**Weeding robot for flooded rice fields**

**Who and why**
- Growers who don't use herbicide weed by hand while the plants are young, and labour is scarce.
- They need a driverless machine that follows the rows and weeds between them.

**Field**
- Rows 300 mm apart.
- Soft mud, with water up to 150 mm above the ground that carries the machine.
- No mains power at the field.

**Work**
- Weed at least 180 mm of each 300 mm lane, 20 to 35 mm deep, adjustable.
- 0.1 ha an hour along the rows.
- Keep within 30 mm of the lane's middle. No turning part may touch a plant.
- Hold depth when the mud rises or falls 40 mm, or one side runs 40 mm deeper.
- Lift the tool 150 mm clear of the ground for turning.
- At the front, part the leaves and read the water level, with 150 mm of powered height adjustment.

**Loads**
- Rear tool: 20 kg of added equipment and 200 N of draft.
- Front: 10 kg of added equipment, or 100 N downward.

**Mobility and energy**
- Mean ground pressure under 15 kPa.
- Climb a 15 degree ramp with the tool raised.
- Three hours a charge at 700 W average.
- Win back 350 Wh on a clear day in the field, without mains or fuel.

**Transport**
- Light truck bed: at most 1.6 m wide, 2.2 m long and 1.3 m high.
- At most 250 kg.

**Safety**
- Emergency stop on the machine and by radio; a lost link also stops it.
- No restart without a deliberate reset and a separate start.
- A dead machine can be towed.

**Business**
- 20 machines a year.
- Build cost up to EUR 15,000; dedicated tooling up to EUR 2,000 in total.

## Design

**What the mud and the rows allow**

I start from an estimated 180 kg, plus the 30 kg of added equipment: 210 kg, or 2,060 N. Four wheels, each with a contact patch of 100 x 150 mm, would press with 34 kPa. Two tracks 150 mm wide with idlers 598 mm apart give 2,060 / (2 x 0.15 x 0.598) = 11.5 kPa, so tracks it is.

The tracks run in lanes 600 mm apart and straddle two rows, with a third lane between them. Each track's edge is 75 mm from the nearest row. Three lanes make a 0.9 m pass, so 0.1 ha an hour needs only 0.31 m/s.

If mud resistance is 30 per cent of the weight, the pull is 618 + 200 = 818 N. The ramp asks for 533 N of climb and about 206 N of rolling resistance, at 10 per cent on firm ground, 739 N in all.

**Keeping the drive out of the water**

A motor on the sprocket's own axis would lie across a rice row. I put both motors across the body, about 560 mm up, and bring the power down by 08B chain in sealed cases. The track is a triangle with its sprocket on top. The sprocket's axis is at 300 mm and the case ends at 226 mm, 76 mm above the deepest water.

Each 400 W motor gives 1.27 N m x 25 x 2 x 0.87 = 55 N m at 60 rpm. At the sprocket's radius of 95.5 mm that is 576 N a track, 1,152 N together, and twice that at peak. Twenty teeth of 30 mm pitch give 0.6 m/s. The 25 mm shaft sees 36 MPa of torsion at 110 N m, before the keyways' effect. The chain's 2,090 N, 54 mm outside the inner bearing's shoulder, adds about 74 MPa of bending; fatigue at that notch is still to be worked out. The shaft runs in two 6205 bearings on the track frame, so the gearbox carries no track tension.

The motors are staggered, so the left drive turned half round is the right one. One leg plate and one chain case serve both sides. The 8 mm aluminium leg plates have milled ribs, which carry the track's roll moment to cross ties and chassis.

**Wheels that live in mud**

The idlers and rollers run with their bearings under water. They are aluminium spools, black anodised, on 6004 bearings. Triple-lip seals run on hardened stainless sleeves. The rear idler slides in slots and is set by tension screws. There is no recoil spring, which saves parts, but a stone between track and wheel loads the frame directly. Axles and side plates must still be worked out for that.

**Weeding beside the plants**

Three submerged motors would need three sets of seals and cables below water. One 200 W gearmotor above the water turns a line of shafts instead, and a 06B chain case drops into each lane. Where the drive tubes cross a row, they turn inside fixed guard tubes.

Each case carries two paddle rotors, which work a band 200 mm wide; a sweep cuts the strip under the case. The band ends 50 mm from the plants. Leaning leaves would still reach the rotors, so a guard of 2 mm aluminium closes the outer end of each rotor's cowl, down to 5 to 25 mm above the floats' soles, as the depth is set. It stays at least 36 mm from the row's line, or 6 mm with 30 mm of drift, and two screws free it when a shear pin must be replaced. The motor gives 0.64 x 20 x 0.78 = 10 N m at 150 rpm, and the driver stalls it at 20 N m. A pin in each rotor shears at about 33 N m, and a stud lets a sweep swing back at about 580 N. Both limits are still to be tested.

**Holding the depth**

On a single 365 mm arm, 40 mm of rise would tilt the tool by 6.3 degrees and put the ends of its 215 mm soles 24 mm apart in height. That is more than the whole depth range, so I use parallel links. The tool rides on three floats. Its 26 kg, which includes the carrier, over 3 x 200 x 215 mm presses with 2.0 kPa, or 3.5 kPa with the added 20 kg.

An 85 mm slot at the actuator's pin lets the tool rise by itself, by about 120 mm from level. With the pin part way along the slot, it can sink too. A roll pin above the bar gives at least 4.3 degrees each way, which is 45 mm across the tracks.

At full lift the actuator needs 451 N x 299 / 144 = 936 N of its 1,500 N, and about 50 N more for the links.

**The front guides**

Two polyethylene shoes with wire hoops part the leaves ahead of the tracks. A carriage on two upright tubes carries them and the water level sensor. Its actuator is rated at 750 N; 100 N of load and about 100 N of its own weight leave ample margin. The actuator pulls 210 mm ahead of the guides, so acetal rollers 116 mm apart take the moment.

**Energy and shade-free area**

I expect 360 W for the tracks, 280 W for the rotors and 60 W for control. A 25.6 V, 100 Ah battery holds 2,560 Wh. It sits low in the front bay and comes out sideways.

For the daily 350 Wh, four 25 W solar modules over five good hours at 80 per cent give 400 Wh. Two modules would give 200 Wh. Four don't fit on the body's lid beside the antennas, so they become two wings on a mast.

**Made twenty at a time**

The tooling limit rules out moulds and castings for our own parts. Most frames share one section, 30 x 2 mm square tube, sawn, drilled in jigs and welded. Plates and covers are laser-cut, punched and folded; shafts and hubs are turned; chain cases are milled from plate. The chassis and the lifts' welded frames are steel, the cover frame and most covers aluminium; the nose and its lid are sheet steel. Tracks, chains, bearings, gearmotors, actuators and drivers are bought as stock types.

**Finding the row and stopping**

A laser range finder on a forward shelf reads the rows. Satellite and inertial units help it. Two fans blow filtered air through the body, and it leaves by louvres in the rear wall and the nose.

Both channels of a safety relay pass through three stop buttons and the radio's contacts, which also open when the link is lost. One button is at the rear and one on each side; with none on the left, someone there would have to walk round the machine to stop it. A stop opens the motor contactor, disables the drivers and closes the spring brakes. Reset starts nothing; the transmitter's start key must follow. Two handles release the brakes for towing, and four eyes take the rope.

**Cables, assembly and service**

The front lift's cables run in a 24 mm conduit that bows forward, with slack for the carriage's lowest place. The rear ones pass glands in the rear wall; the actuator's follows the rear frame, and the rotor motor's the upper links.

Each drive is built complete on its leg plate and slid in from the side. Then come cover frame, battery, electronics, covers, front lift, rear tool and mast. Chain slippers are set by screws from outside, and a hatch in each leg plate shows the drive chain's slack. The side panels come off with lids and wings in place.

**Check against the brief**

The model that follows still lacks four things that I call for below: guards on the tracks' flanks, a bumper at the front, longer sweep shanks and a catch for the lifted tool. All must be there before its release.

- Weeded width: met, 200 mm a lane. About 100 mm along each row stays unweeded.
- Depth: met by the rotors, at about 19 to 39 mm below the floats. The sweeps' 15 to 35 mm leaves nothing for tolerance: shanks 2 mm shorter would leave the sweeps at 33 mm. The shanks must grow by 2 mm, for 17 to 37 mm.
- Work rate: met on speed, 0.31 m/s needed of 0.6.
- Within 30 mm of the lane's middle: to be tested.
- No turning part on plants: missed. The tracks end 75 mm from the row's line, but leaning leaves can reach them. Fixed guards must cover their flanks; how low these may reach where a track sinks, how they pass the legs and how mud falls out again have to be worked out. The rotors have their guards, but leaves that lie below a guard's edge can still be caught. Whether guards keep the leaves off without clogging is to be tested.
- Mud height and uneven sinking: the geometry allows at least 109 mm (estimated) and 45 mm; depth holding is to be tested.
- Tool clearance: met over the ground that carries the tracks, 215 mm level and about 180 mm fully rolled. Where the mud's surface stands 35 mm higher, only the level tool clears it by 150 mm; rolled, it clears about 145 mm, so a catch must hold it level when lifted.
- Front adjustment: met, 152 mm. Leaf parting and water reading: to be tested.
- Added loads and draft: met on actuator force and the motors' pull. The mud must also grip with 818 N / 0.179 m2 = 4.6 kPa, which is to be tested; the structure is to be load tested.
- Ground pressure: met at the estimated mass, 11.5 kPa.
- Ramp: met on pull. Tipping is estimated at 26 degrees, to be tested.
- Three hours: met at 700 W, 3.7 h. The real draw is to be tested.
- Solar 350 Wh: to be tested.
- Size: met, 1.43 x 1.94 x 1.15 m.
- Mass: 180 kg estimated, to be weighed.
- Water to 150 mm: seals to be tested.
- Stops, reset and towing: provided, to be tested.
- Volume: the processes suit 20 a year.
- Build cost and tooling: not costed. Sawn tube, cut sheet, shared drive parts and stock units serve them.

One gap I don't accept: nothing at the front stops the machine when it meets someone. The front needs a pressure-sensitive bumper that gives by more than the stopping distance, still to be worked out, within the 0.26 m left on the truck bed. Its height must still be checked against the range finder's view and the foot of a 15 degree ramp.

Some weak spots stay open. The leg plates stand 20 mm from the row's line and their bolt heads 10 mm, the front arms 10 mm and theirs 5 mm, so leaves brush past; with 30 mm of drift the plates cross that line and bend plants taller than 218 mm, and the arms those taller than 207 mm. The front crossbar bends plants when it is low, and the rear tool's guard tubes bend those taller than 202 to 222 mm above the mud, as the depth is set. The grower must still say how tall the plants are and whether they may be bent; if not, these parts must move up. The front arms hang 207 mm up, so a steep levee needs a ramp.

design.py (build123d, millimetres) builds the pieces and their assembly, and ends with product, the parts list, where each made piece names the folder of its shop programs. Its other words: bodies: what moves as one, the first standing still; joins: how the copies of a body hold; joints: a tree, each at 0 in the pose drawn; stops: copies that meet at the end of a range; loops: pins that close a linkage; couples: gears, screws, belts and cables; cables: drawn only; order: each copy with the way it comes from, and how far; show: about six seconds of the product at work; digs: goes into the ground; yearly: how many are made in a year; spec: the ratings, loads, sizes and flows of such a product; drives: what moves each axis; tools: tool points with their payload. Part 1 of 5:

FILE: design.py
"""Tracked weeding robot for rice paddies. The nose looks to -y; +x is the machine's left side."""
import math
from contextlib import contextmanager

from build123d import *


X, Y, Z = Vector(1, 0, 0), Vector(0, 1, 0), Vector(0, 0, 1)
SIDES = (1, -1)
ROW = 300  # spacing of the rice rows
YEARLY = 20
TUBE, WALL, CORNER = 30, 2, 3  # the frames' square tube
HALF = TUBE / 2
SLEEVE, SLEEVE_HOLE = 13, 13.2  # welded through a tube and dressed flush, so that a bolt M8 doesn't crush it
CLEAR = {3: 3.4, 4: 4.5, 5: 5.5, 6: 6.6, 8: 9, 10: 11, 12: 13.5}  # clearance holes, ISO 273
PITCH = {3: 0.5, 4: 0.7, 5: 0.8, 6: 1, 8: 1.25, 10: 1.5, 12: 1.75, 16: 1.5, 22: 1.5, 25: 1.5}
WASHER = {8: 1.6, 12: 2.5}  # thicknesses, ISO 7089; one lies under each head and nut that holds an aluminium plate of the frame

# Covers
BODY_X, BODY_REAR, SILL, LID = 295, 702, 497, 790
SKIN, SKIN_BEND = 1.5, 3
SEAM, SEAM_GAP = 315, 3
LIP_X, LIP_Z, PANEL_TOP = BODY_X + 0.3 + SKIN, LID - 12, LID - 5  # the side panels tuck under the lids' lips
LID_SCREWS, FOAM = [(x, SEAM + 13) for x in (-240, 240)], (12, 2)  # 2 mm of foam in the 1.5 under the seams
NOSE_X, CHEEK_ANGLE, CHIN, SKIRT_LOW = 135, 57, 415, 220
CHEEK = (BODY_X - NOSE_X) / math.cos(math.radians(CHEEK_ANGLE))  # length of a slanted cheek
NOSE_Y = -CHEEK * math.sin(math.radians(CHEEK_ANGLE))
NOSE_FLANGE = 54
LEG_FROM, LEG_TO = 68, 132  # the nose's legs, measured along the cheek
SKIRT_X, SKIRT_REAR, SKIRT_FLANGE = 208, 222, 36
SKIRT_SCREWS = [(112, 515), (112, 370)]  # along the cheek, height
SKIRT_BOLTS = [(191, -80), (191, 47)]
LOUVRE, LOUVRE_X, LOUVRE_TOP, LOUVRE_PITCH, LOUVRE_ROWS = (76, 14, 6), 56, 711, 27.5, 6
WALL_LOUVRES, WALL_LOUVRE_LOW, WALL_LOUVRE_ROWS = [100 * k - 150 for k in range(4)], 534, 5
FAN_AT, FAN, FAN_DEEP, FAN_HOLES, FAN_BORE, GUARD = (205, 606), 120, 25, 105, 116, 128
FAN_STANDOFF, MAT_THICK, FILTER_GRID = (7.1, 12), 10, 2.5  # the mat lies between guard and fan, and comes out with the guard off
FILTER_DEEP = FAN_STANDOFF[1] - SKIN
HOOD_SCREWS, KNOB_AT = [(16, 765), (16, 638)], (38, 549)
SILL_SCREWS = [16, 298, 332, 450, 582]
WALL_SCREWS = (-220, 0, 220)
STOP_AT, SIDE_STOP_AT, STOP_HOLE, WALL_GLAND, CHARGE_AT = (215, 715), (246, 718), 22.3, (60, 700), (-135, 715)
RESET_AT, RELEASE_AT = (246, 668), (225, 612)  # the reset button on the right side, away from the rotors, and the brakes' handles on the rear wall
ISOLATOR_AT, ISOLATOR_HOLE, ISOLATOR_SCREW = (246, 718), 28, 22
LEFT_STOP_AT = (246, 610)  # clear below the isolator's guard
ELBOW_AT, ROOF_GLANDS, NOSE_GLAND = (0, 444), [(s * 50, y) for y in (402, 366) for s in SIDES], (55, -125)
CLIP, CLIP_SCREW, CLIP_HIGH = Pos(141, -65, LID) * Rot(0, 0, 20), 18.5, 15.3  # holds the conduit on the lid
FLOOR_GLAND = (244, 45)
ANTENNA_ON, ANTENNA_OUT, BRACKET_Z = 79, 28, (684, 768)
BRACKET_FROM, BRACKET_TO = 14, 106
BRACKET_SCREWS = [(s, z) for s in (24, 54) for z in (702, 757)]

# Chassis and cover frame
RAIL_X, RAIL_Z, RAIL_FRONT = 155, SILL - HALF, -165
FLOOR, NUT_HEAD = 2, 1.5
DECK = SILL + FLOOR
BASE = 20  # height of the cover frame's lowest tubes, over which the battery slides out
BASE_Z, BASE_TOP = DECK + BASE / 2, DECK + BASE
FRAME_X, FRAME_FRONT, FRAME_REAR = BODY_X - SKIN - NUT_HEAD, 2, BODY_REAR - SKIN - NUT_HEAD
PROP_Y, CHASSIS_CROSS = -145, (130, 465)
CAGE_CROSS = (FRAME_FRONT + HALF, FRAME_REAR - HALF)
HOOP_WIDE, HOOP_Z, MIDDLE_HOOP = 60, LID - SKIN - NUT_HEAD - HALF, 308
LEDGE_Z, MOUNT_Y, MOUNT_HIGH = 605, (368, 607), 20
PLATE_Z, PLATE_Y, PLATE_THICK, PLATE_FLANGE = LEDGE_Z + HALF + NUT_HEAD + MOUNT_HIGH, (345, 630), 3, 18
BATTERY, BATTERY_Y, ROD_Y, BATTERY_BAR = (484, 170, 240), 147, (52, 242), (20, 10)
BATTERY_PAD, PAD_SQUEEZE, BATTERY_STOP, BATTERY_STOP_Y = 3, 0.5, 3, [BATTERY_Y + s * 45 for s in SIDES]
NOTCH, NOTCH_SCREWS = (-137, 14), (-144, 21)  # in the floor, from the sprocket's axis
NOTCH_COVER_X, NOTCH_SCREW_X = (162, 260), 241  # the cover closes round leg plate and chain case
NOTCH_EAR, NOTCH_FOAM, NOTCH_LAP = (-132, 4.5, -110.5), (3, 2), 8  # the leg plate's two edges and the case's front at the floor; foam, free and squeezed
SILL_FOAM, EDGE_SEAL, FLOOR_GAP = 24, (12, 7), 7  # strip's height; seal's width and height; from the floor's edge to the nose's outside
SIDE_FOAM = (BASE_Z + SILL_FOAM / 2, PANEL_TOP)  # the strips on the uprights

# Tracks: y is measured from the sprocket's axis
SPROCKET_Y, SPROCKET_Z = 385, 300
TRACK_WIDE, TRACK_PITCH, TRACK_LINKS, CARCASS, TREAD, GUIDE = 150, 30, 62, 14, 20, 18  # the tread bars repeat every second pitch
TEETH, SPROCKET_THICK, TRACK_HOLE, TOOTH_HIGH = 20, 12, 17, 14  # 3.7 teeth are in mesh
SPROCKET_R = TEETH * TRACK_PITCH / 2 / math.pi
IDLER_D, ROLLER_D, WHEEL_WIDE, WAIST = 160, 90, 108, 54
IDLER_Z, ROLLER_Z = TREAD + CARCASS + IDLER_D / 2, TREAD + CARCASS + ROLLER_D / 2
FRONT_IDLER, ROLLERS, TAKE_UP = -330, [-185 + 102 * k for k in range(4)], 40
WHEEL_SEAT, WHEEL_BORE, WHEEL_FIT = 34, 36, 41.98  # where the bearings begin, the bore between them, and their seat, N7
WHEEL_FLOAT = 0.2  # behind each outer ring: the axle's shoulders alone space the bearings
WHEEL_HUB, WHEEL_WEB, WHEEL_RIM = 52, 6, 5
PLATE_GAP, SIDE_THICK = 112, 4
LEG_RIB_Y, CROSS_TIE_Z, TIE_Z, RIB_SCREW_Z = 150, 375, 240, 452  # each leg has two ribs, which take the track's roll moment up to a cross tie and the rail
LEG_RIB_THICK, LEG_RIB_WAIST, LEG_RIB_TIP = 20, 42, 18  # the waist passes the track's edge
TIES, LOW_TIE, TIE_HOLE = [(s * LEG_RIB_Y, TIE_Z) for s in SIDES], (0, 155), 12.3  # the low tie joins only the side plates, and leaves the crop's lane free
LEG_X, LEG_THICK, LEG_BOLTS = RAIL_X + HALF, 8, (-165, -125, 125, 165)
LEG_HALF, LEG_LOW = 185, 218
FENDER_Z, FENDER_HIGH, FENDER_FRONT, FENDER_THICK, FENDER_SCREWS = 340, 230, -335, 2, [(-174, s * 90) for s in SIDES]
HOUSING_D, HOUSING_FLANGE, HOUSING_PCD, HOUSING_IN, HOUSING_OUT = 64, 92, 78, 33, 71
SHAFT_D, SHAFT_SEAT, BEARING_FROM, BEARING_TO, BEARING_FLOAT, SHAFT_WASHER = 25, 32, 42, 57, 0.3, 5
HUB_D, HUB_LONG, HUB_FLANGE, HUB_PCD = 48, 44, 80, 64
CHAIN_08B, DRIVE_TEETH, DRIVE_LINKS, MOTOR_STAGGER = (12.7, 8.51, 7.75, 11.8, 17), (26, 13), 62, 70  # pitch, roller, inner width, plate, width
DRIVE_SPROCKET = (-3.6, 24.4)  # a stock 08B sprocket's ends, from the middle of its teeth
DRIVE_SLIPPER = (115, 10, 60, 44, 12, 20)  # place along the run, how far it bends the chain; its radius, length, height and width
SLIPPER_SCREW, SLIPPER_HOLE, SLIPPER_PIN, SCREW_HEAD, SCREW_GROOVE = (6, 40), 6, (2, 14), 4, (3.8, 2, 2.2)  # the groove's diameter, distance from the tip and width
CASE_GASKET = 1.5  # it is squeezed by a fifth
HATCH, HATCH_LAP, HATCH_THICK = [(0, 0, 60), (100, 0, 48)], 18, 3  # the opening in the leg plate; x runs up the chain, to its slippers
HATCH_HOLES = [(x, s * y) for x, y in ((-62, 32), (-12, 69), (66, 62), (140, 42)) for s in SIDES]
OIL_PLUG, OIL_LEVEL, OIL_FILLER = (10, 1, 8), 50, 135  # DIN 906: thread, pitch, length; the level plug's angle from the drain, and the filler's place along the run
CASE_X, CASE_DEEP, CASE_FLOOR, CASE_WALL, CASE_ROOM, CHAIN_X = LEG_X + LEG_THICK + 0.8 * CASE_GASKET, 36, 5, 11, (63, 39), 189
CASE_PILOT, MOTOR_SPIGOT, MOTOR_HOLES, MOTOR_LONG = 56, 60, 74, 285

# Front lift
ARM_THICK, ARM_BOLTS = 6, (-105, -45)
LIFT_X, LIFT_Y, LIFT_LOW, LIFT_TOP, BRACE_Z, HEAD_TOP = 105, -330, 225, 603, 385, 735
FORK, FORK_BOLTS, PIN_HOLE = 5, (650, 695), 8.3
FRONT_EYE, FRONT_PIN, FRONT_SHUT, FRONT_STROKE = (-475, 683), (-540, 287), 297, 150
SLIDER, SLIDER_Z, SLIDER_PLAY = (15, 64, 132), 295, 1  # a bar either side of each guide
SLIDER_X, SLIDER_SCREWS = HALF + SLIDER_PLAY + SLIDER[0] / 2, (315, 360)
GUIDE_ROLLER, ROLLER_PIN, ROLLER_PLAY = 16, (6, 50), 0.4  # rollers take the moment of the actuator's push, 210 ahead
GUIDE_ROLLERS = [(s * (HALF + ROLLER_PLAY + GUIDE_ROLLER / 2), z) for s in SIDES for z in (SLIDER_Z + 8, SLIDER_Z + SLIDER[2] - 8)]
CARRIAGE_Z, CARRIAGE_THICK, CARRIAGE_Y = (305, 405), 6, LIFT_Y - SLIDER[1] / 2
SWITCH, SWITCH_Y, SWITCH_Z, SWITCH_BOLTS, SWITCH_TIP = (54, 30, 34), LIFT_Y - HALF - NUT_HEAD, 546, (554, 572), 514  # senses the carriage at the top of its travel
STEM, STEM_X, STEM_Y, STEM_TOP, STEM_BOLTS = 25, 175, -315, 472, (335, 360)
SHOE, SHOE_X, SHOE_Y, SHOE_Z = (50, 245, 109), 246, -375, 168
SHOE_ARM, SHOE_BOLTS, SHOE_GAP, SHOE_CHANNEL = 200, (40, 170), 5, STEM + 0.6  # the arm lies in a channel under the shoe
HOOP_X, HOOP_Y, HOOP_HIGH, HOOP_D, HOOP_BEND, HOOP_SUNK = 17, (85, 230), 58, 6, 14, 30
HOOP_HOLE = 7  # ISO 273 coarse: it takes a bent hoop whose legs stand up to 1 off their distance
HOOP_PIN, HOOP_PIN_DOWN = (2.5, 16), 20  # a spring pin through each leg
BOX_X, BOX_DEEP, BOX_SCREWS = 25, 97, [(50, 325), (50, 360)]

# Rear lift and tool
HITCH_BOLTS, GUARD_BOLTS, GUARD_Z, GUARD_Y = (600, 660), (730, 880), 636, 1305
TOW_EYE, TOW_DROP, TOW_THICK = 26, 40, 4  # under each end of each rail, on the bolts of a front arm or a hitch plate
PIVOT_Y, PIVOT_Z, LINK, LINK_WIDE, LINK_THICK, LINK_CROSS = 735, (300, 390), 365, 34, 8, 195
LINK_STOP, STOP_REACH, STOP_ANGLE = (24, CLEAR[8], 15), 130, 36  # meets the upper link 1 degree above the actuator's highest lift
RAIL_BOLTS = [*ARM_BOLTS, *(SPROCKET_Y + y for y in LEG_BOLTS), *HITCH_BOLTS]
SHARED_BOLTS = [SPROCKET_Y + y for y in LEG_BOLTS if y > 0]  # through leg plate, rail and hitch plate
HITCH_X = RAIL_X - HALF - ARM_THICK  # inner face of the arms and hitch plates
PIVOT_FLANGE, PIVOT_LONG, PIVOT_D, END_WASHER = 2, 10, 11.97, 2  # the sleeve that a link turns on
BUSH_GAP = PIVOT_FLANGE + 1.5  # with a bush's flange and its play
LINK_X = HITCH_X - BUSH_GAP - LINK_THICK
REAR_EYE, REAR_PIN, REAR_SHUT, REAR_STROKE = (1145, 735), (270, -30), 350, 200  # the pin is given on the lower link
FLOAT, FLOAT_LEAN, LUG_THICK = 85, 40, 4  # the slot below that pin lets the tool ride up on its skids; the pin has 2 of end play
BAR_Y, BAR_Z, BAR_LONG, BAR_HOLE = 1190, 268, 3 * ROW, 420
STATIONS = (-ROW, 0, ROW)
CLAMP, CLAMP_BOLTS = (60, 70, 6), [(x, y) for x in (-20, 20) for y in (-20, 20)]
CHEEK_THICK, BEAM_Y, BEAM_HIGH, ROLL_ROOM = 4, 1180, 40, 11  # the carrier's cheeks stop the bar's roll after so much rise
ROLL_X, ROLL_Z, ROLL_PIN, ROLL_FIT, ROLL_COLLAR = 10, 326, 25, 24.97, (32, 3.5)  # the tool rolls on a pin above its centre of mass
ROLL_BUSH, ROLL_LONG, ROLL_HALF, ROLL_FOOT, ROLL_PLAY = (28, 35, 16.5, 1.5), 56, 20, 15, 0.5  # the bush's outside, flange, length and flange thickness
TOOL_Y, TOOL_Z, TOOL_SHAFT, TOOL_FIT = 1265, 262, 15, 14.97  # ground so that bearings and sprockets slide along
SHAFT_TAIL, TAIL_FROM, STUB_END, CROSS_END = 13.97, 35, 58, 143  # the thinner ends pass through the seals without touching them
DRIVE_TUBE, DRIVE_PIN, PIN_IN, GUARD_TUBE = (20, 2.5), 5, 9, (30, 1.5)  # diameters and walls; the pins stand so far from the shafts' ends
CHAIN_06B, TOOL_TEETH, TOOL_LINKS = (9.525, 6.35, 5.72, 8.2, 13.5), 13, 48
TOOL_SPROCKET, TOOL_CHAIN_X = (-2.65, 22.35), -7  # a stock 06B sprocket's ends, from the middle of its teeth
TOOL_LAND = (19, 1)  # the end of its hub, which bears on a 6002's inner ring alone
TOOL_SLIPPER = (62, 7, 40, 32, 11, 15)  # on the slack run, given as the drive's
DROP_R, DROP_ROOM, DROP_THICK, DROP_POCKET, DROP_MOUTH, DROP_RELIEF = 40, 29, 35.5, 15.5, (30.5, 4), (25, 48, 16)
DROP_RIM, DOWEL = (DROP_R + DROP_ROOM) / 2, (5, 16)  # two dowels locate the halves, which meet metal to metal on flange sealant
HANGER_THICK, HANGER_BEND = 6, 9
SKID_WIDE, SKID_THICK, SKID_SOLE, SKID_Y, SKID_TOE, SKID_TAIL = 200, 2, 35, (925, 1140), (815, 135), (1165, 52)
KEEL_THICK, SKID_BOLT_Y, SKID_BOLTS, SKID_SET = 5, 1155, (145, 205), 10
SWEEP_WIDE, SWEEP_THICK, SWEEP_TIP, SWEEP_CHORD, SWEEP_ANGLE, SWEEP_BEVEL, SWEEP_LAND, SWEEP_Z, SHANK_THICK = 112, 3, 22, 45, 35, 20, 0.3, 10, 3
SWEEP_PINS = [(5.1, 18), (3.1, 4)]  # hole and height over the axle of the sweep's pivot bolt and shear stud, which lets go at 580 N of draft
COWL_R, COWL_LONG, COWL_THICK = 102, 68, 2
COWL_SCREW, ROTOR_GUARD_LOW = 56, -46  # the guard's screws, along the cowl; its lower edge, from the rotors' axle, stays above the floats' soles
ROTOR_R, ROTOR_X, PADDLES, PADDLE_LONG, ROTOR_THICK = 90, 50, 6, 50, 4
SHEAR_X, SHEAR_PIN = 61, 2.5  # the pin shears at 33 N m, in a blow: the driver stalls the rotors at 20
GEARBOX_HOLES, GEARBOX_X, GEARBOX_HALF, GEARBOX_BORE, TORQUE_ARM = 54, 77, 31, 14, 4

# Mast, wings and shelf
POST_X, POST_Y, REAR_POST_Y, MAST_TOP = 127, 289, 655, 992
FOOT, FOOT_BOLT = (110, 44, 5), 40
WING_AT, WING_TILT, WING_THICK, RIB = (131, 272, 1000), 3, 2, 4
TRAY, MODULE, MODULE_FROM = (219, 736, 35), (578, 360, 30), 5
MODULE_HOLES = [(MODULE[0] / 2 + s * x, k * 166) for x in (95, 265) for s in SIDES for k in SIDES]  # plain holes in the frame's flange
MODULE_SCREWS = [(x, y) for x, y in MODULE_HOLES if x < TRAY[0]]
HINGE_X, HINGE_Z, HINGE_Y, RIB_BOLTS = POST_X - TUBE, MAST_TOP - HALF, 142, (972, 935)
MAST_CROSS, DECK_BOLT = (160, 384), 60
PUCK_Y, RADIO_Y = 263, 350
SHELF_TUBE, SHELF_X, SHELF_Z, SHELF_Y, SHELF_CROSS = 20, 118, 967, (-418, 105), (-400, PROP_Y, 95)
SHELF_PLATE = (264, -485, -335, 3)
SHELF_GLAND = (45, -365)
SENSOR_POST, SENSOR_Y, DISC_Z, DISC_D, DISC_THICK = (50, 40, 162), -442, 1121, 66, 14
DISC_SCREWS, SHIELD_SCREWS = [(-18, 13), (18, 13)], [(-8, -11), (8, -11)]
SHIELD_WIDE, SHIELD_TOP, SHIELD_LEAN, SHIELD_LONG = 62, (-528, 1098), 22, 82

# Electronics on their plate: middle and size
UNITS = {"Track driver": ([(-175, 387), (175, 387)], (130, 76, 32)), "Computer": ([(0, 402)], (150, 96, 45)), "Contactor": ([(215, 515)], (64, 44, 55)),
         "Fuse block": ([(105, 500), (-8, 500)], (110, 50, 30)), "Inertial unit": ([(-96, 490)], (48, 36, 18)), "Solar charger": ([(-185, 490)], (110, 76, 38)),
         "Rotor driver": ([(215, 590)], (70, 56, 30)), "Motor driver": ([(135, 590), (55, 590)], (64, 50, 20)), "Safety relay": ([(-212, 580)], (90, 60, 45)),
         "Precharge resistor": ([(95, 545)], (60, 32, 16))}
BOARD, BOARD_AT, BOARD_HOLES, STANDOFF = (130, 80, 1.6), (-90, 582), [(x, y) for x in (-60, 0, 60) for y in (-35, 35)], 12
TERMINALS = {"supply": (-46, -33), "radio": (-21, -33), "right fan": (13, -33), "left fan": (26, -33), "bus": (43, -33), "stop": (-45, 33), "coil": (-18, 33), "usb": (62, 14)}  # on the board
PLATE_GLANDS = [(190, 470), (190, 440)]  # for the right motor's leads; the left one's pass ahead of the plate


# Sketching and placing
def at(point, way=Z, across=None):
    """A place whose z looks along way."""
    way = Vector(way).normalized()
    across = Vector(across or (Y if abs(way.X) > 0.9 else X))
    return Location(Plane(point, across - way * across.dot(way), way))


def polar(r, degrees):
    return r * math.cos(math.radians(degrees)), r * math.sin(math.radians(degrees))


def square(w, h=None):
    return [(i * w / 2, k * (h or w) / 2) for i in SIDES for k in SIDES]


def outline(corners, radius=0):
    """A face through corners (x, y) or (x, y, radius)."""
    if sum(a[0] * b[1] - a[1] * b[0] for a, b in zip(corners, corners[1:] + corners[:1])) < 0:
        corners = corners[::-1]
    points, bends = [Vector(c[0], c[1]) for c in corners], []
    for k, (p, c) in enumerate(zip(points, corners)):
        r, a, b = c[2] if len(c) > 2 else radius, (points[k - 1] - p).normalized(), (points[(k + 1) % len(points)] - p).normalized()
        half = math.radians(a.get_angle(b)) / 2
        bends.append([p + a * (r / math.tan(half)), p + (a + b).normalized() * (r / math.sin(half) - r), p + b * (r / math.tan(half))] if r else [p])
    edges = [Edge.make_three_point_arc(*b) for b in bends if len(b) > 1]
    edges += [Edge.make_line(a[-1], b[0]) for a, b in zip(bends, bends[1:] + bends[:1]) if (a[-1] - b[0]).length > 1e-6]
    face = Face(Wire(edges))
    return face if face.normal_at().Z > 0 else -face


def bent(points, thick, radius):
    """The section of a bent sheet: points run along one face, and the metal lies to their left."""
    points = [Vector(*p) for p in points]
    lefts = [Z.cross((b - a).normalized()) for a, b in zip(points, points[1:])]
    near, far = [points[0]], [points[0] + lefts[0] * thick]
    for p, a, b in zip(points[1:], lefts, lefts[1:]):
        q, outside = p + (a + b) * (thick / (1 + a.dot(b))), a.cross(b).Z > 0
        near.append(Vector(p.X, p.Y, radius + thick * outside))
        far.append(Vector(q.X, q.Y, radius + thick * (not outside)))
    return outline([tuple(p) for p in near + [points[-1], points[-1] + lefts[-1] * thick] + far[::-1]])


def wrap(circles):
    """A taut band round circles (x, y, r), given anticlockwise: for each, where the band meets it, the angle it wraps and the straight run to the next.
    A circle with a negative radius presses on the band's back."""
    pairs = list(zip(circles, circles[1:] + circles[:1]))
    leaves = [math.degrees(math.atan2(b[1] - a[1], b[0] - a[0]) - math.acos((a[2] - b[2]) / math.dist(a[:2], b[:2]))) for a, b in pairs]
    return [(leaves[k - 1], (leaves[k] - leaves[k - 1]) % math.copysign(360, a[2]), math.sqrt(math.dist(a[:2], b[:2]) ** 2 - (a[2] - b[2]) ** 2)) for k, (a, b) in enumerate(pairs)]


def grown(circles, by):
    return [(x, y, r + by) for x, y, r in circles]


def hull(circles):
    """The face inside that band."""
    arcs = [[Vector(x, y) + Vector(polar(r, start + turn * f)) for f in (0, 0.5, 1)] for (x, y, r), (start, turn, _) in zip(circles, wrap(circles))]
    return Face(Wire([e for a, b in zip(arcs, arcs[1:] + arcs[:1]) for e in (Edge.make_three_point_arc(*a), Edge.make_line(a[2], b[0]))]))


def links(circles, teeth, pitch):
    """That band's length in pitches, on wheels of so many teeth."""
    return sum(n * turn / 360 + run / pitch for n, (_, turn, run) in zip(teeth, wrap(circles)))


def on_band(circles, teeth, pitch, count):
    """The place so many pitches after the band meets the first circle; its x looks outward."""
    count %= links(circles, teeth, pitch)
    for (x, y, r), n, (start, turn, run) in zip(circles, teeth, wrap(circles)):
        over = count - n * turn / 360
        if over <= run / pitch + 1e-9:
            return Pos(x, y) * Rot(0, 0, start + min(turn, count * 360 / n, key=abs)) * Pos(r, max(over, 0) * pitch)
        count = over - run / pitch


def solve(rising, low, high):
    for _ in range(50):
        low, high = ((low + high) / 2, high) if rising((low + high) / 2) < 0 else (low, (low + high) / 2)
    return low


def holes(d, spots):
    """Round holes in the sketch at hand."""
    with Locations(*spots):
        Circle(d / 2, mode=Mode.SUBTRACT)


def drill(d, spots, way, depth=None, through=2000):
    """Holes in the part at hand: right through, or from spots on its face, which looks along way, so deep."""
    with Locations(*[at(p, way) for p in spots]):
        Cylinder(d / 2, depth or through, align=(Align.CENTER, Align.CENTER, Align.MAX if depth else Align.CENTER), mode=Mode.SUBTRACT)


def tapped(d, spots, way, depth):
    """Blind tapped holes, with the tap drill's hole below them."""
    drill(d, spots, way, depth)
    drill(d - PITCH[d], spots, way, depth + 3 * PITCH[d])


def blind(d, spots, way, depth):
    """Drilled holes that end in the drill's point."""
    with Locations(*[at(p, way) for p in spots]):
        add(Solid.revolve(turned([(0, 0), (d / 2, 0), (d / 2, -depth), (0, -depth - 0.3 * d)]), 360, Axis.Z), mode=Mode.SUBTRACT)


def lead_in(d, spots, way, size=0.5):
    """Chamfers the mouths of holes in a face that looks along way."""
    with Locations(*[at(p, way) for p in spots]):
        Cone(d / 2 - size, d / 2 + size, 2 * size, align=(Align.CENTER, Align.CENTER, Align.MAX), mode=Mode.SUBTRACT)


def boss(d, spots, way, high):
    with Locations(*[at(p, way) for p in spots]):
        Cylinder(d / 2, high, align=(Align.CENTER, Align.CENTER, Align.MIN))


def block(x, y, z, mode=Mode.ADD):
    """A box between two x, two y and two z."""
    with Locations((sum(x) / 2, sum(y) / 2, sum(z) / 2)):
        Box(*(abs(b - a) for a, b in (x, y, z)), mode=mode)


def turned(profile):
    """The half section (radius, z) of a piece that is round about z."""
    return Plane.XZ * outline(profile)


def keyway(wide, long, z, floor):
    """A round-ended keyway in the shaft at hand, on its +x side."""
    with BuildSketch(Plane((floor, 0, z), Z, X)) as slot:
        SlotOverall(long, wide)
    extrude(slot.sketch, amount=20, mode=Mode.SUBTRACT)


def cheek(s=0, z=0, side=1, out=0):
    """A place on a slanted cheek, s behind the nose's corner; its z looks outward."""
    along, normal = Vector(polar(1, CHEEK_ANGLE)), Vector(polar(1, CHEEK_ANGLE - 90))
    p = Vector(NOSE_X, NOSE_Y, z) + along * s + normal * out
    return at((side * p.X, p.Y, z), (side * normal.X, normal.Y, 0), (along.X, side * along.Y, 0))


def on_cheek(s, side=1, out=0):
    return tuple(cheek(s, 0, side, out).position)[:2]


def on_wing(x, z):
    """A point of the mast, in the tilted wing's own x and z."""
    p = Vector(x - WING_AT[0], z - WING_AT[2]).rotate(Axis.Z, -WING_TILT)
    return p.X, p.Y


def track_wheels(rear):
    return [(0, SPROCKET_Z, SPROCKET_R), (FRONT_IDLER, IDLER_Z, (IDLER_D + CARCASS) / 2), (rear, IDLER_Z, (IDLER_D + CARCASS) / 2)]


def pitch_radius(chain, teeth):
    return chain[0] / 2 / math.sin(math.pi / teeth)


def slipper_lines(far, room, slipper, sides):
    """Where the slippers lie in a case that reaches from the origin to far: x runs along a slipper's screw, out through the wall."""
    lean, spread = math.degrees(math.atan2(far[1], far[0])), math.degrees(math.acos((room[0] - room[1]) / math.hypot(*far)))
    return [Rot(0, 0, lean - s * spread) * Pos(0, s * slipper[0]) for s in sides]


def slipper_crown(chain, teeth, slipper):
    """The x, on such a line, at which the slipper bears on the chain's plates."""
    return pitch_radius(chain, teeth[0]) - slipper[1] + chain[3] / 2 - 0.5


def chain_path(chain, teeth, far, room, slipper, sides):
    """The circles that a chain runs round, their teeth, and the pitch."""
    r = slipper[2] + chain[3] / 2 - 0.5
    first, second = [((*p, pitch_radius(chain, n)), n) for p, n in zip(((0, 0), far), teeth)]
    backs = [((*tuple((line * Pos(slipper_crown(chain, teeth, slipper) + slipper[2], 0)).position)[:2], -r), -math.tau * r / chain[0]) for line in slipper_lines(far, room, slipper, sides)]
    return *map(list, zip(first, backs[0], second, *backs[1:])), chain[0]


def drive_chain(rise):
    return chain_path(CHAIN_08B, DRIVE_TEETH, (-MOTOR_STAGGER, rise), CASE_ROOM, DRIVE_SLIPPER, SIDES)


def tool_chain(drop):
    return chain_path(CHAIN_06B, [TOOL_TEETH] * 2, (0, -drop), [DROP_ROOM] * 2, TOOL_SLIPPER, [1])


TRACK_TEETH = [2 * math.pi * r / TRACK_PITCH for _, _, r in track_wheels(0)]
REAR_IDLER = solve(lambda y: links(track_wheels(y), TRACK_TEETH, TRACK_PITCH) - TRACK_LINKS, 150, 400)
MOTOR_RISE = solve(lambda z: links(*drive_chain(z)) - DRIVE_LINKS, 240, 280)  # the slippers take up 2 of slack in a new chain, and 8 more as it wears
DROP = solve(lambda z: links(*tool_chain(z)) - TOOL_LINKS, 150, 180)
DROP_BOLTS = [(s * DROP_RIM, z) for z in (-38, -DROP / 2, 38 - DROP) for s in SIDES]
DROP_DOWELS = [(0, DROP_RIM), (0, -DROP - DROP_RIM)]
MOTOR_AT = (-MOTOR_STAGGER, MOTOR_RISE)  # from the sprocket's axis
CASE = [(0, 0, CASE_ROOM[0]), (math.hypot(*MOTOR_AT), 0, CASE_ROOM[1])]
CASE_LEAN = math.degrees(math.atan2(MOTOR_RISE, -MOTOR_STAGGER))
CASE_HOLES = [tuple(Vector(x, y) + Vector(polar(r, a)))[:2] for (x, y, r), angles in zip(grown(CASE, CASE_WALL / 2), ((84.5, 180, -84.5), (84.5, 0, -84.5))) for a in angles]
CASE_HOLES += [tuple(0.44 * a + 0.56 * b for a, b in zip(CASE_HOLES[k], CASE_HOLES[k + 3])) for k in (0, 2)]
CASE_SCREWS, HATCH_SCREWS = [[tuple(Vector(p).rotate(Axis.Z, CASE_LEAN))[:2] for p in spots] for spots in (CASE_HOLES, HATCH_HOLES)]
MOTOR_SCREWS = [(MOTOR_AT[0] + y, MOTOR_AT[1] + z) for y, z in square(MOTOR_HOLES)]
HOUSING_SCREWS = [polar(HOUSING_PCD / 2, 45 + 90 * k) for k in range(4)]
HUB_SCREWS = [polar(HUB_PCD / 2, 45 + 90 * k) for k in range(4)]
FOOT_BOLTS = [(side * POST_X + k * FOOT_BOLT, POST_Y) for side in SIDES for k in SIDES]
REAR_FOOT_BOLTS = [(k * FOOT_BOLT, REAR_POST_Y) for k in SIDES]
RIVET_HOLE = {6: 9, 8: 11}
CLINCH_HOLE, STANDOFF_HOLE = 8.7, 4.2  # for a self-clinching nut M6, and a standoff M3


# Frames of square tube, floor and electronics plate
def tube(axis, start, end, w=TUBE, h=None, wall=WALL, through=(), one_wall=()):
    """A length of tube on that axis, with holes (d, spots, way) through both walls or through one."""
    with BuildPart() as piece:
        with BuildSketch({"x": Plane.YZ, "y": Plane.ZX, "z": Plane.XY}[axis].offset(start)):
            RectangleRounded(w, h or w, CORNER)
            RectangleRounded(w - 2 * wall, (h or w) - 2 * wall, CORNER - wall, mode=Mode.SUBTRACT)
        extrude(amount=end - start)
        for d, spots, way in through:
            drill(d, spots, way)
        for d, spots, way in one_wall:
            drill(d, spots, way, wall + 1)
    return piece.part


def crush_sleeve(long):
    with BuildPart() as sleeve:
        Cylinder(SLEEVE / 2, long)
        Hole(CLEAR[8] / 2)
    return sleeve.part


def make_frame_sleeve():
    return crush_sleeve(TUBE)


def make_alloy_sleeve():
    return crush_sleeve(BASE)


def make_stem_sleeve():
    return crush_sleeve(STEM)


def make_shelf_sleeve():
    return crush_sleeve(SHELF_TUBE)


def make_chassis_rail():
    return tube("y", RAIL_FRONT, FRAME_REAR, through=[(SLEEVE_HOLE, [(0, y, 0) for y in RAIL_BOLTS], X), (SLEEVE_HOLE, [(0, y, 0) for y in CAGE_CROSS], Z)],
                one_wall=[(RIVET_HOLE[6], [(0, y, HALF) for y in ROD_Y], Z)])


def make_chassis_cross_member():
    return tube("x", HALF - RAIL_X, RAIL_X - HALF, one_wall=[(4, [(0, 0, -HALF)], -Z)])  # the hole vents the weld


def make_nose_cross_member():
    return tube("x", HALF - RAIL_X, RAIL_X - HALF, through=[(SLEEVE_HOLE, [(0, 0, 0)], Z)])


def make_sill_tube():
    return tube("y", FRAME_FRONT, FRAME_REAR, BASE, TUBE, through=[(RIVET_HOLE[6], [(0, y, 0) for y in BATTERY_STOP_Y], Z)], one_wall=[(RIVET_HOLE[6], [(HALF, y, 0) for y in SILL_SCREWS], X)])


def make_front_cross_member():
    return tube("x", TUBE - FRAME_X, FRAME_X - TUBE, TUBE, BASE, through=[(SLEEVE_HOLE, [(s * RAIL_X, 0, 0) for s in SIDES], Z)])


def make_rear_cross_member():
    return tube("x", TUBE - FRAME_X, FRAME_X - TUBE, TUBE, BASE, through=[(SLEEVE_HOLE, [(s * RAIL_X, 0, 0) for s in SIDES], Z)], one_wall=[(RIVET_HOLE[6], [(x, HALF, 0) for x in WALL_SCREWS], Y)])


def make_hoop_upright():
    return tube("z", BASE_TOP, HOOP_Z - HALF, one_wall=[(4, [(0, HALF, DECK + 2 * TUBE)], Y)])


def make_middle_hoop_top():
    return tube("x", -FRAME_X, FRAME_X, HOOP_WIDE, TUBE, one_wall=[(RIVET_HOLE[d], [(x, y - MIDDLE_HOOP, HALF) for x, y in spots], Z) for d, spots in ((8, FOOT_BOLTS), (6, LID_SCREWS))])


def make_rear_hoop_top():
    return tube("x", -FRAME_X, FRAME_X, HOOP_WIDE, TUBE, one_wall=[(RIVET_HOLE[8], [(x, y - FRAME_REAR + HOOP_WIDE / 2, HALF) for x, y in REAR_FOOT_BOLTS], Z),
                                                                   (RIVET_HOLE[6], [(x, HOOP_WIDE / 2, 0) for x in WALL_SCREWS], Y)])


def make_ledge_tube():
    return tube("y", SEAM + HALF, FRAME_REAR - TUBE, one_wall=[(RIVET_HOLE[6], [(0, y, HALF) for y in MOUNT_Y], Z)])


def make_battery_bar():
    with BuildPart() as bar:
        block((-BATTERY_BAR[0] / 2, BATTERY_BAR[0] / 2), (ROD_Y[0] - 12, ROD_Y[1] + 12), (0, BATTERY_BAR[1]))
        drill(CLEAR[6], [(0, y, 0) for y in ROD_Y], Z)
    return bar.part


def make_battery_pad():
    with BuildPart() as pad:
        with BuildSketch():
            RectangleRounded(BATTERY_BAR[0], BATTERY[1] - 10, 2)
        extrude(amount=BATTERY_PAD)
    return pad.part


def make_battery_stop():
    """Screwed to a sill; its horns close round one end of the battery."""
    end, side, horn, reach = BATTERY[0] / 2 + 0.5, BATTERY[1] / 2 + 0.5, 9, 19
    half = [(FRAME_X - 2, 60), (end + 12, side + horn), (end - reach, side + horn), (end - reach, side), (end, side)]
    with BuildPart() as stop:
        with BuildSketch():
            add(outline(half + [(x, -y) for x, y in half[::-1]], 2))
            holes(CLEAR[6], [(FRAME_X - HALF, y - BATTERY_Y) for y in BATTERY_STOP_Y])
        extrude(amount=BATTERY_STOP)
    return stop.part


def make_nose_prop():
    """Carries the lid under the shelf's post."""
    return tube("z", DECK, LID - SKIN, SHELF_TUBE)


def make_tube_nut():
    """Welded into the end of a tube."""
    with BuildPart() as nut:
        with BuildSketch():
            RectangleRounded(TUBE - 2 * WALL - 0.4, TUBE - 2 * WALL - 0.4, 2)
            Circle(8 / 2, mode=Mode.SUBTRACT)  # M8
        extrude(amount=8)
    return nut.part


def make_floor():
    left = [(*on_cheek(4, 1, -FLOOR_GAP), 4), (FRAME_X - 3, FRAME_FRONT, 0), (FRAME_X, FRAME_FRONT + 6, 0), (FRAME_X, FRAME_REAR, 3)]
    with BuildPart() as floor:
        with BuildSketch():
            add(outline(left + [(-x, y, r) for x, y, r in left[::-1]]))
            for s in SIDES:  # the drives slide in from the sides
                add(outline([(s * x, SPROCKET_Y + s * y) for x, y in ((LEG_X - 2, NOTCH[0]), (BODY_X + 9, NOTCH[0]), (BODY_X + 9, NOTCH[1]), (LEG_X - 2, NOTCH[1]))], 2), mode=Mode.SUBTRACT)
                holes(CLEAR[8], [(s * RAIL_X, y) for y in CAGE_CROSS])
                holes(14, [(s * RAIL_X, y) for y in ROD_Y])  # round the rivet nuts' heads
                holes(CLEAR[6], [(s * x, y) for x, y in SKIRT_BOLTS])
                holes(CLEAR[5], [(s * NOTCH_SCREW_X, SPROCKET_Y + s * y) for y in NOTCH_SCREWS])
                holes(16.3, [(s * FLOOR_GLAND[0], FLOOR_GLAND[1])])  # gland M16
            holes(CLEAR[8], [(0, PROP_Y)])
        extrude(amount=FLOOR)
    return floor.part


NOTCH_ENDS = (NOTCH_SCREWS[0] - NOTCH_LAP, NOTCH_SCREWS[1] + NOTCH_LAP)


def leg_section(play):
    """Round leg plate and chain case where they pass the floor, from the plate's inner face."""
    (front, rear, case), step, back = NOTCH_EAR, LEG_X + LEG_THICK, CASE_X + CASE_DEEP + CASE_FLOOR
    return [(LEG_X - play, rear + play), (back + play, rear + play), (back + play, case - play), (step + play, case - play), (step + play, front - play), (LEG_X - play, front - play)]


def make_notch_cover():
    (inner, outer), (low, high), leg = NOTCH_COVER_X, NOTCH_ENDS, leg_section(1.5)
    with BuildPart() as cover:
        with BuildSketch():
            add(outline([(inner, low), (outer, low), (outer, high), (inner, high), (inner, leg[0][1]), *((*p, 1) for p in leg[1:-1]), (inner, leg[-1][1])], 3))
            holes(CLEAR[5], [(NOTCH_SCREW_X, y) for y in NOTCH_SCREWS])
        extrude(amount=FLOOR)
    return cover.part


def make_notch_gasket():
    """Hugs leg plate and chain case, and presses on the sill; it is slit to go round them."""
    inner, outer, (low, high) = NOTCH_COVER_X[0], FRAME_X - TUBE + 0.5, NOTCH_ENDS
    with BuildPart() as gasket:
        with BuildSketch():
            add(outline([(inner, low), (outer, low), (outer, high), (inner, high)], 2))
            add(outline(leg_section(-0.5)), mode=Mode.SUBTRACT)
            with Locations((inner, (low + high) / 2)):
                Rectangle(2 * (LEG_X - inner + 1), 0.3, mode=Mode.SUBTRACT)
            holes(CLEAR[5], [(NOTCH_SCREW_X, y) for y in NOTCH_SCREWS])
        extrude(amount=NOTCH_FOAM[0])
    return gasket.part


def sill_foam(start, end, nuts):
    """Lies between the frame's lowest tubes and the panels, over the floor's edge and round the rivet nuts' heads."""
    low, high = BASE_Z - SILL_FOAM / 2, BASE_Z + SILL_FOAM / 2
    return plate_yz([(start, low), (end, low), (end, high), (start, high)], FOAM[1], [(14, [(u, BASE_Z) for u in nuts])], 0)


def make_sill_strip():
    return sill_foam(FRAME_FRONT, FRAME_REAR, SILL_SCREWS)


def make_rear_strip():
    return sill_foam(SKIN - BODY_X, BODY_X - SKIN, WALL_SCREWS)


SKIRT_CORNER = (SKIRT_X - on_cheek(0, 1, -SKIN)[0]) / math.cos(math.radians(CHEEK_ANGLE))  # along the cheek


def make_floor_seal():
    """Clipped to the floor's front edge."""
    (wide, high), outer, spread = EDGE_SEAL, 0.5 - SKIN, math.tan(math.radians(CHEEK_ANGLE / 2))
    inner, low = outer - wide, SILL + (FLOOR - high) / 2
    end = [on_cheek(CHEEK - 1, 1, outer), (BODY_X - SKIN, FRAME_FRONT), (BODY_X - SKIN - wide, FRAME_FRONT)]
    front, back = [(*on_cheek(-outer * spread, 1, outer), SKIN_BEND + 0.5), *end], on_cheek(-inner * spread, 1, inner)
    with BuildPart() as seal:
        extrude(Pos(0, 0, low) * outline([*front, back, *((-x, *rest) for x, *rest in [*front, back][::-1])]), amount=high)
        for s in SIDES:
            extrude(Pos(0, 0, low) * outline([(s * x, y) for x, y in (on_cheek(CHEEK - 1 - wide, 1, outer), *end)]), amount=BASE_TOP + 3 - low)
            flange = [on_cheek(SKIRT_CORNER - along, s, out) for along, out in ((SKIRT_FLANGE, 0), (SKIRT_FLANGE, outer - SKIN), (4, outer - SKIN), (4, 0))]
            extrude(Pos(0, 0, low) * outline(flange), amount=high, mode=Mode.SUBTRACT)
        with Locations((0, 0, SILL)):
            add(make_floor(), mode=Mode.SUBTRACT)
    return seal.part


def unit_screws(name):
    spots, (long, _, _) = UNITS[name]
    return [(x + s * (long / 2 - 10), y) for x, y in spots for s in SIDES]


def make_electronics_plate():
    """Its flanges keep it from ringing with the tracks."""
    front, rear = PLATE_Y
    with BuildPart() as plate:
        extrude(Plane.YZ * bent([(rear, -PLATE_FLANGE), (rear, PLATE_THICK), (front, PLATE_THICK), (front, -PLATE_FLANGE)], PLATE_THICK, PLATE_THICK), amount=FRAME_X - 3, both=True)
        drill(16.3, PLATE_GLANDS, Z)  # glands M16
        drill(CLEAR[6], [(s * (FRAME_X - HALF), y) for s in SIDES for y in MOUNT_Y], Z)
        drill(CLEAR[4], [p for name in UNITS for p in unit_screws(name)], Z)
        drill(STANDOFF_HOLE, [(BOARD_AT[0] + x, BOARD_AT[1] + y) for x, y in BOARD_HOLES], Z)
    return plate.part


def make_control_board():
    with BuildPart() as board:
        with BuildSketch():
            Rectangle(*BOARD[:2])
            holes(3.2, BOARD_HOLES)
        extrude(amount=BOARD[2])
    return board.part


# Covers
def louvre_hood():
    """Of one louvre, open toward -y."""
    long, wide, high = LOUVRE
    with BuildPart() as hood:
        extrude(Plane.YZ * outline([(-wide / 2, 0), (wide / 2, 0), (-wide / 2, high)]), amount=long / 2, both=True)
        extrude(Plane.XZ * outline([(-long / 2, 0), (long / 2, 0), (long / 2 - high, high), (high - long / 2, high)]), amount=wide, both=True, mode=Mode.INTERSECT)
    return hood.part


def make_nose(louvres=True):
    corner = (BODY_X - SKIN, on_cheek(CHEEK - SKIN / math.cos(math.radians(CHEEK_ANGLE)))[1])
    left, hood = [(NOSE_X, NOSE_Y), corner, (corner[0], NOSE_FLANGE)], louvre_hood()
    with BuildPart() as nose:
        extrude(Pos(0, 0, SKIRT_LOW) * bent([(-x, y) for x, y in left[::-1]] + left, SKIN, SKIN_BEND), amount=LID - SKIN - SKIRT_LOW)
        mouth = [on_cheek(LEG_FROM, 1, -9), on_cheek(LEG_FROM, 1, 9), (NOSE_X + 9, NOSE_Y - 9)]
        extrude(outline(mouth + [(-x, y) for x, y in mouth[::-1]]), amount=CHIN, mode=Mode.SUBTRACT)
        for s in SIDES:
            for start, low, top in ((LEG_TO, 0, SILL), (CHEEK - 6, 0, BASE_TOP + 3), (CHEEK - 6, LID - 8, LID)):
                behind = outline([on_cheek(start, s, -9), on_cheek(start, s, 9), (s * (BODY_X + 30), 0), (s * (BODY_X + 30), 99), (s * (BODY_X - 30), 99)])
                extrude(Pos(0, 0, low) * behind, amount=top - low, mode=Mode.SUBTRACT)
            spots = [(FAN_BORE, *FAN_AT), *((FAN_STANDOFF[0], FAN_AT[0] + u, FAN_AT[1] + v) for u, v in square(FAN_HOLES)), *((CLEAR[6], *p) for p in SKIRT_SCREWS), *((CLEAR[5], *p) for p in BRACKET_SCREWS)]
            for d, along, z in spots:
                with Locations(cheek(along, z, s)):
                    Cylinder(d / 2, 8, mode=Mode.SUBTRACT)
        drill(CLINCH_HOLE, [(0, y, z) for y, z in [*HOOD_SCREWS, KNOB_AT]], X)
        if louvres:
            for inward, mode in ((0, Mode.ADD), (SKIN, Mode.SUBTRACT)):
                with Locations(*[at((s * LOUVRE_X, NOSE_Y + inward, LOUVRE_TOP - k * LOUVRE_PITCH), -Y) for s in SIDES for k in range(LOUVRE_ROWS)]):
                    add(hood, mode=mode)
    return nose.part


def lid_section():
    return bent([(LIP_X, LIP_Z), (LIP_X, LID), (-LIP_X, LID), (-LIP_X, LIP_Z)], SKIN, SKIN_BEND)


def isolator_holes():
    drill(ISOLATOR_HOLE, [(BODY_X + 5, *ISOLATOR_AT)], X, 9)
    drill(CLEAR[5], [(BODY_X + 5, ISOLATOR_AT[0], ISOLATOR_AT[1] + s * ISOLATOR_SCREW) for s in SIDES], X, 9)


def make_front_lid():
    """Welded to the nose along its front edges, and dressed."""
    flat = LIP_X - SKIN - SKIN_BEND - 2
    left = [(NOSE_X, NOSE_Y, SKIN + SKIN_BEND), (flat, on_cheek((flat - NOSE_X) / math.cos(math.radians(CHEEK_ANGLE)))[1]), (flat, 9)]
    with BuildPart() as lid:
        extrude(Plane.XZ * lid_section(), amount=SEAM - SEAM_GAP / 2, dir=Y)
        extrude(Pos(0, 0, LID - SKIN) * outline(left + [(-x, *rest) for x, *rest in left[::-1]]), amount=SKIN)
        drill(CLEAR[8], [*FOOT_BOLTS, (0, PROP_Y)], Z)
        drill(CLEAR[6], [(CLIP * Pos(CLIP_SCREW, 0)).position], Z)
        drill(16.3, [NOSE_GLAND], Z)  # gland M16
    return lid.part

def make_rear_lid():
    drip = BODY_REAR + 2 + SKIN_BEND + SKIN  # a lip sheds rain clear of the rear wall
    with BuildPart() as lid:
        extrude(Plane.XZ.offset(-SEAM - SEAM_GAP / 2) * lid_section(), amount=BODY_REAR - SEAM - SEAM_GAP / 2, dir=Y)
        extrude(Plane.YZ * bent([(drip, LIP_Z), (drip, LID), (BODY_REAR - 10, LID)], SKIN, SKIN_BEND), amount=LIP_X - SKIN - SKIN_BEND - 1, both=True)
        drill(CLEAR[6], LID_SCREWS, Z)
        drill(CLEAR[8], REAR_FOOT_BOLTS, Z)
        drill(16.3, ROOF_GLANDS, Z)  # glands M16
        drill(25.3, [ELBOW_AT], Z)  # elbow M25
    return lid.part


def side_panel(front, rear, isolator=False, buttons=()):
    """Unscrewed, it drops out of the lid's lip and comes off sideways; lids, mast and wings stay on."""
    with BuildPart() as panel:
        with BuildSketch(Plane.YZ.offset(BODY_X - SKIN)):
            add(outline([(front, SILL), (rear, SILL), (rear, PANEL_TOP), (front, PANEL_TOP)], 2))
            holes(CLEAR[6], [(y, z) for y, z in [*HOOD_SCREWS, KNOB_AT, *((y, BASE_Z) for y in SILL_SCREWS)] if front < y < rear])
            if buttons:
                holes(STOP_HOLE, buttons)
        extrude(amount=SKIN)
        if isolator:
            isolator_holes()
    return panel.part


def make_isolator_panel():
    return side_panel(0, SEAM - SEAM_GAP / 2, isolator=True, buttons=[LEFT_STOP_AT])


def make_battery_panel():
    return side_panel(0, SEAM - SEAM_GAP / 2, buttons=[SIDE_STOP_AT, RESET_AT])


def make_rear_panel():
    return side_panel(SEAM + SEAM_GAP / 2, BODY_REAR)


def make_rear_wall(louvres=True):
    """Carries a stop button, the charging socket and the brakes' handles, and lets the fans' air out through louvres below the electronics"""
    hood = louvre_hood()
    with BuildPart() as wall:
        with BuildSketch(Plane.XZ):
            with Locations((0, (SILL + LID - SKIN - 0.5) / 2)):
                Rectangle(2 * (BODY_X - SKIN) - 1, LID - SKIN - 0.5 - SILL)
            holes(CLEAR[6], [(x, z) for x in WALL_SCREWS for z in (BASE_Z, HOOP_Z)])
            holes(STOP_HOLE, [STOP_AT, CHARGE_AT])
            holes(16.3, [(s * x, z) for x, z in (WALL_GLAND, RELEASE_AT) for s in SIDES])  # glands and handles M16
        extrude(amount=SKIN)
        if louvres:
            for inward, mode in ((0, Mode.ADD), (SKIN, Mode.SUBTRACT)):
                with Locations(*[at((x, -inward, WALL_LOUVRE_LOW + k * LOUVRE_PITCH), Y, -X) for x in WALL_LOUVRES for k in range(WALL_LOUVRE_ROWS)]):
                    add(hood, mode=mode)
    return wall.part


def make_left_skirt():
    """Keeps the crop out of the track; its front flange lies behind the nose's leg."""
    corner, front = SKIRT_CORNER, on_cheek(SKIRT_CORNER, 1, -SKIN)
    with BuildPart() as skirt:
        extrude(Pos(0, 0, SKIRT_LOW) * bent([on_cheek(corner - SKIRT_FLANGE, 1, -SKIN), front, (SKIRT_X, SKIRT_REAR)], SKIN, SKIN_BEND), amount=SKIRT_SCREWS[0][1] + 14 - SKIRT_LOW)
        above = outline([on_cheek(corner - 4, 1, -9), on_cheek(corner - 4, 1, 9), (SKIRT_X + 20, SKIRT_REAR + 1), (SKIRT_X - 20, SKIRT_REAR + 1)])
        extrude(Pos(0, 0, SILL - 8) * above, amount=99, mode=Mode.SUBTRACT)
        extrude(Plane.XZ.offset(100) * bent([(SKIRT_X, SILL - 20), (SKIRT_X, SILL), (SKIRT_X - 28, SILL)], SKIN, SKIN_BEND), amount=280, dir=Y)
        extrude(Plane.YZ.offset(SKIRT_X - 5) * outline([(SKIRT_REAR + 1, 400), (SKIRT_REAR + 1, SKIRT_LOW - 1), (70, SKIRT_LOW - 1)]), amount=10, mode=Mode.SUBTRACT)
        drill(CLEAR[6], [(x, y, SILL) for x, y in SKIRT_BOLTS], Z, SKIN)
        with Locations(*[cheek(along, z) for along, z in SKIRT_SCREWS]):
            Cylinder(CLINCH_HOLE / 2, 8, mode=Mode.SUBTRACT)
    return skirt.part


def make_right_skirt():
    return mirror(make_left_skirt(), Plane.YZ)


def make_left_antenna_bracket():
    """Lies on the cheek: x runs along it from the nose's corner, y is the height."""
    with BuildPart() as bracket:
        extrude(Plane.YZ.offset(BRACKET_FROM) * bent([(BRACKET_Z[0], ANTENNA_OUT + 20), (BRACKET_Z[0], 0), (BRACKET_Z[1], 0)], 2, 2), amount=BRACKET_TO - BRACKET_FROM)
        drill(CLEAR[5], BRACKET_SCREWS, Z)
        drill(16.3, [(ANTENNA_ON, 0, ANTENNA_OUT)], Y)  # the antenna's M16 stud
    return bracket.part


def make_right_antenna_bracket():
    return mirror(make_left_antenna_bracket(), Plane.YZ)


def make_isolator_guard():
    front, rear, low, top, out = 208, 284, 672, 757, 50
    with BuildPart() as guard:
        extrude(Plane.XZ.offset(-front - 6) * bent([(BODY_X, top), (BODY_X, low), (BODY_X + out, low)], SKIN, SKIN_BEND), amount=rear - front - 6, dir=Y)
        extrude(Pos(0, 0, low + 6) * bent([(BODY_X, front + 20), (BODY_X, front), (BODY_X + out, front)], SKIN, SKIN_BEND), amount=top - low - 6)
        extrude(Plane.XZ.offset(-front - 3) * outline([(BODY_X + 14, top + 1), (BODY_X + out + 1, top + 1), (BODY_X + out + 1, low + 10)]), amount=4, mode=Mode.SUBTRACT)
        isolator_holes()
    return guard.part


# Track drives. Plates lie in y and z about the sprocket's axis
def make_leg_plate():
    top, low, ear = SILL - 3 - SPROCKET_Z, LEG_LOW - SPROCKET_Z, MOTOR_AT[0]
    with BuildPart() as plate:
        with BuildSketch(Plane.YZ):
            add(outline([(-LEG_HALF, top, 5), (ear - 62, top, 2), (ear - 62, MOTOR_RISE + 56, 20), (ear + 56, MOTOR_RISE + 56, 20), (ear + 76, top, 2), (LEG_HALF, top, 5), (LEG_HALF, low), (-LEG_HALF, low)], 20))
            add(outline([(64, 60), (LEG_RIB_Y - 22, 60), (LEG_RIB_Y - 22, 160), (44, 160)], 12), mode=Mode.SUBTRACT)
            holes(MOTOR_SPIGOT + 0.3, [MOTOR_AT])
            add(Rot(0, 0, CASE_LEAN) * hull(HATCH), mode=Mode.SUBTRACT)  # the chain's slack is felt here, and chain and sprocket come out through it
            holes(6, MOTOR_SCREWS)  # M6
            holes(5, CASE_SCREWS + HATCH_SCREWS + [(s * y, FENDER_Z - SPROCKET_Z + z) for s in SIDES for y, z in FENDER_SCREWS])  # M5
            holes(CLEAR[8], [(y, RAIL_Z - SPROCKET_Z) for y in LEG_BOLTS])
            holes(CLEAR[8], [(s * LEG_RIB_Y, z - SPROCKET_Z) for s in SIDES for z in (CROSS_TIE_Z, RIB_SCREW_Z)])
            holes(CLEAR[12], [(y, z - SPROCKET_Z) for y, z in TIES])  # wide, so that the housing's nose alone places the track frame
        extrude(amount=LEG_THICK)
    return plate.part


RIB_FOOT = ROW - PLATE_GAP / 2 - SIDE_THICK - LEG_X - LEG_THICK  # it reaches from the leg plate to the track's side plate
LEG_RIB = [(0, LEG_LOW), (RIB_FOOT, LEG_LOW), (RIB_FOOT, 2 * TIE_Z - LEG_LOW), (LEG_RIB_WAIST, TIE_Z + 45, 15), (LEG_RIB_WAIST, CROSS_TIE_Z + 15),
           (LEG_RIB_TIP, RIB_SCREW_Z - 12, 15), (LEG_RIB_TIP, RIB_SCREW_Z + 14), (0, RIB_SCREW_Z + 14)]


def make_leg_rib():
    """Stands on the leg plate, which lies at x = 0; y is the height."""
    with BuildPart() as rib:
        extrude(outline(LEG_RIB), amount=LEG_RIB_THICK / 2, both=True)
        drill(CLEAR[12], [(0, TIE_Z, 0)], X)
        drill(CLEAR[8], [(0, CROSS_TIE_Z, 0)], X)
        drill(8, [(0, RIB_SCREW_Z, 0)], X)  # M8
    return rib.part


def hatch_plate(thick, window):
    with BuildPart() as plate:
        with BuildSketch():
            add(hull(grown(HATCH, HATCH_LAP)))
            if window:
                add(hull(HATCH), mode=Mode.SUBTRACT)
            holes(CLEAR[5], HATCH_HOLES)
        extrude(amount=thick)
    return plate.part


def make_hatch_cover():
    return hatch_plate(HATCH_THICK, window=False)


def make_hatch_gasket():
    return hatch_plate(CASE_GASKET, window=True)


def make_fender():
    """Leads the crop from the skirt past the leg plate's edge."""
    lap = FENDER_SCREWS[0][0] + 10
    with BuildPart() as fender:
        extrude(bent([(SKIRT_X - SKIN - 0.5, FENDER_FRONT), (LEG_X, -LEG_HALF - 3), (LEG_X, lap)], FENDER_THICK, 2 * FENDER_THICK), amount=FENDER_HIGH / 2, both=True)
        drill(CLEAR[5], [(0, y, z) for y, z in FENDER_SCREWS], X)
    return fender.part


def make_cross_tie():
    with BuildPart() as tie:
        Cylinder(20 / 2, 2 * LEG_X - 0.2)
        for s in SIDES:
            tapped(8, [(0, 0, s * (LEG_X - 0.1))], Z * s, 24)
    return tie.part


CASE_THREADS = [((line * Pos(CASE_ROOM[0] + CASE_WALL, 0, CHAIN_X - CASE_X)).position, line.x_axis.direction) for line in slipper_lines(CASE[1][:2], CASE_ROOM, DRIVE_SLIPPER, SIDES)]  # M6
OIL_LINES = [Rot(0, 0, 270 - CASE_LEAN), Rot(0, 0, 270 - CASE_LEAN + OIL_LEVEL), *slipper_lines(CASE[1][:2], CASE_ROOM, [OIL_FILLER], [1])]  # drain, level and filler: the big sprocket dips in oil
OIL_PORTS = [((line * Pos(CASE_ROOM[0] + CASE_WALL, 0, CASE_DEEP / 2)).position, line.x_axis.direction) for line in OIL_LINES]  # M10 x 1


def make_chain_case():
    back = CASE_DEEP + CASE_FLOOR
    with BuildPart() as case:
        extrude(hull(grown(CASE, CASE_WALL)), amount=back)
        extrude(hull(CASE), amount=CASE_DEEP, mode=Mode.SUBTRACT)
        drill(CASE_PILOT, [(0, 0)], Z)  # takes the inner housing's nose
        lead_in(CASE_PILOT, [(0, 0, back)], Z)
        drill(CLEAR[5], CASE_HOLES, Z)
        for mouth, way in CASE_THREADS:
            drill(SLIPPER_SCREW[0], [mouth], way, CASE_WALL)
        for mouth, way in OIL_PORTS:
            drill(OIL_PLUG[0], [mouth], way, CASE_WALL + 1)
    return case.part


SCREW_SUNK = SLIPPER_HOLE + 0.4  # its tip bears in the hole's point
KEEPER_AT = (SCREW_GROOVE[1] + SCREW_GROOVE[2] / 2 - SCREW_SUNK, (SCREW_GROOVE[0] + SLIPPER_PIN[0]) / 2 + 0.1)  # from the mouth of that hole


def slipper(sizes):
    """Its screw pushes it against the chain, and a pin keeps it on the screw; x runs along the screw from the crown."""
    _, _, radius, long, high, wide = sizes
    ramp = math.radians(12)
    apex = radius * (1 - 1 / math.cos(ramp))
    nose = apex + long / 2 * math.tan(ramp)
    with BuildPart() as piece:
        extrude(outline([(apex, 0, radius), (nose, -long / 2), (high, -long / 2), (high, long / 2), (nose, long / 2)], 2), amount=wide / 2, both=True)
        blind(SLIPPER_SCREW[0] + 0.2, [(high, 0, 0)], X, SLIPPER_HOLE)
        drill(SLIPPER_PIN[0], [(high + KEEPER_AT[0], KEEPER_AT[1], 0)], Z)
    return piece.part


def make_drive_slipper():
    return slipper(DRIVE_SLIPPER)


def make_slipper_screw():
    """Turns in its slipper, whose pin lies in the groove."""
    (d, long), (root, start, wide) = SLIPPER_SCREW, SCREW_GROOVE
    groove = [(d / 2, start), (root / 2, start), (root / 2, start + wide), (d / 2, start + wide)]
    with BuildPart() as screw:
        revolve(Pos(0, 0, -long) * turned([(0, 0), (d / 2 - 0.6, 0), (d / 2, 0.6), *groove, (d / 2, long), (0, long)]), Axis.Z)
        hexagon(FLATS[d], 0, SCREW_HEAD)
    return screw.part
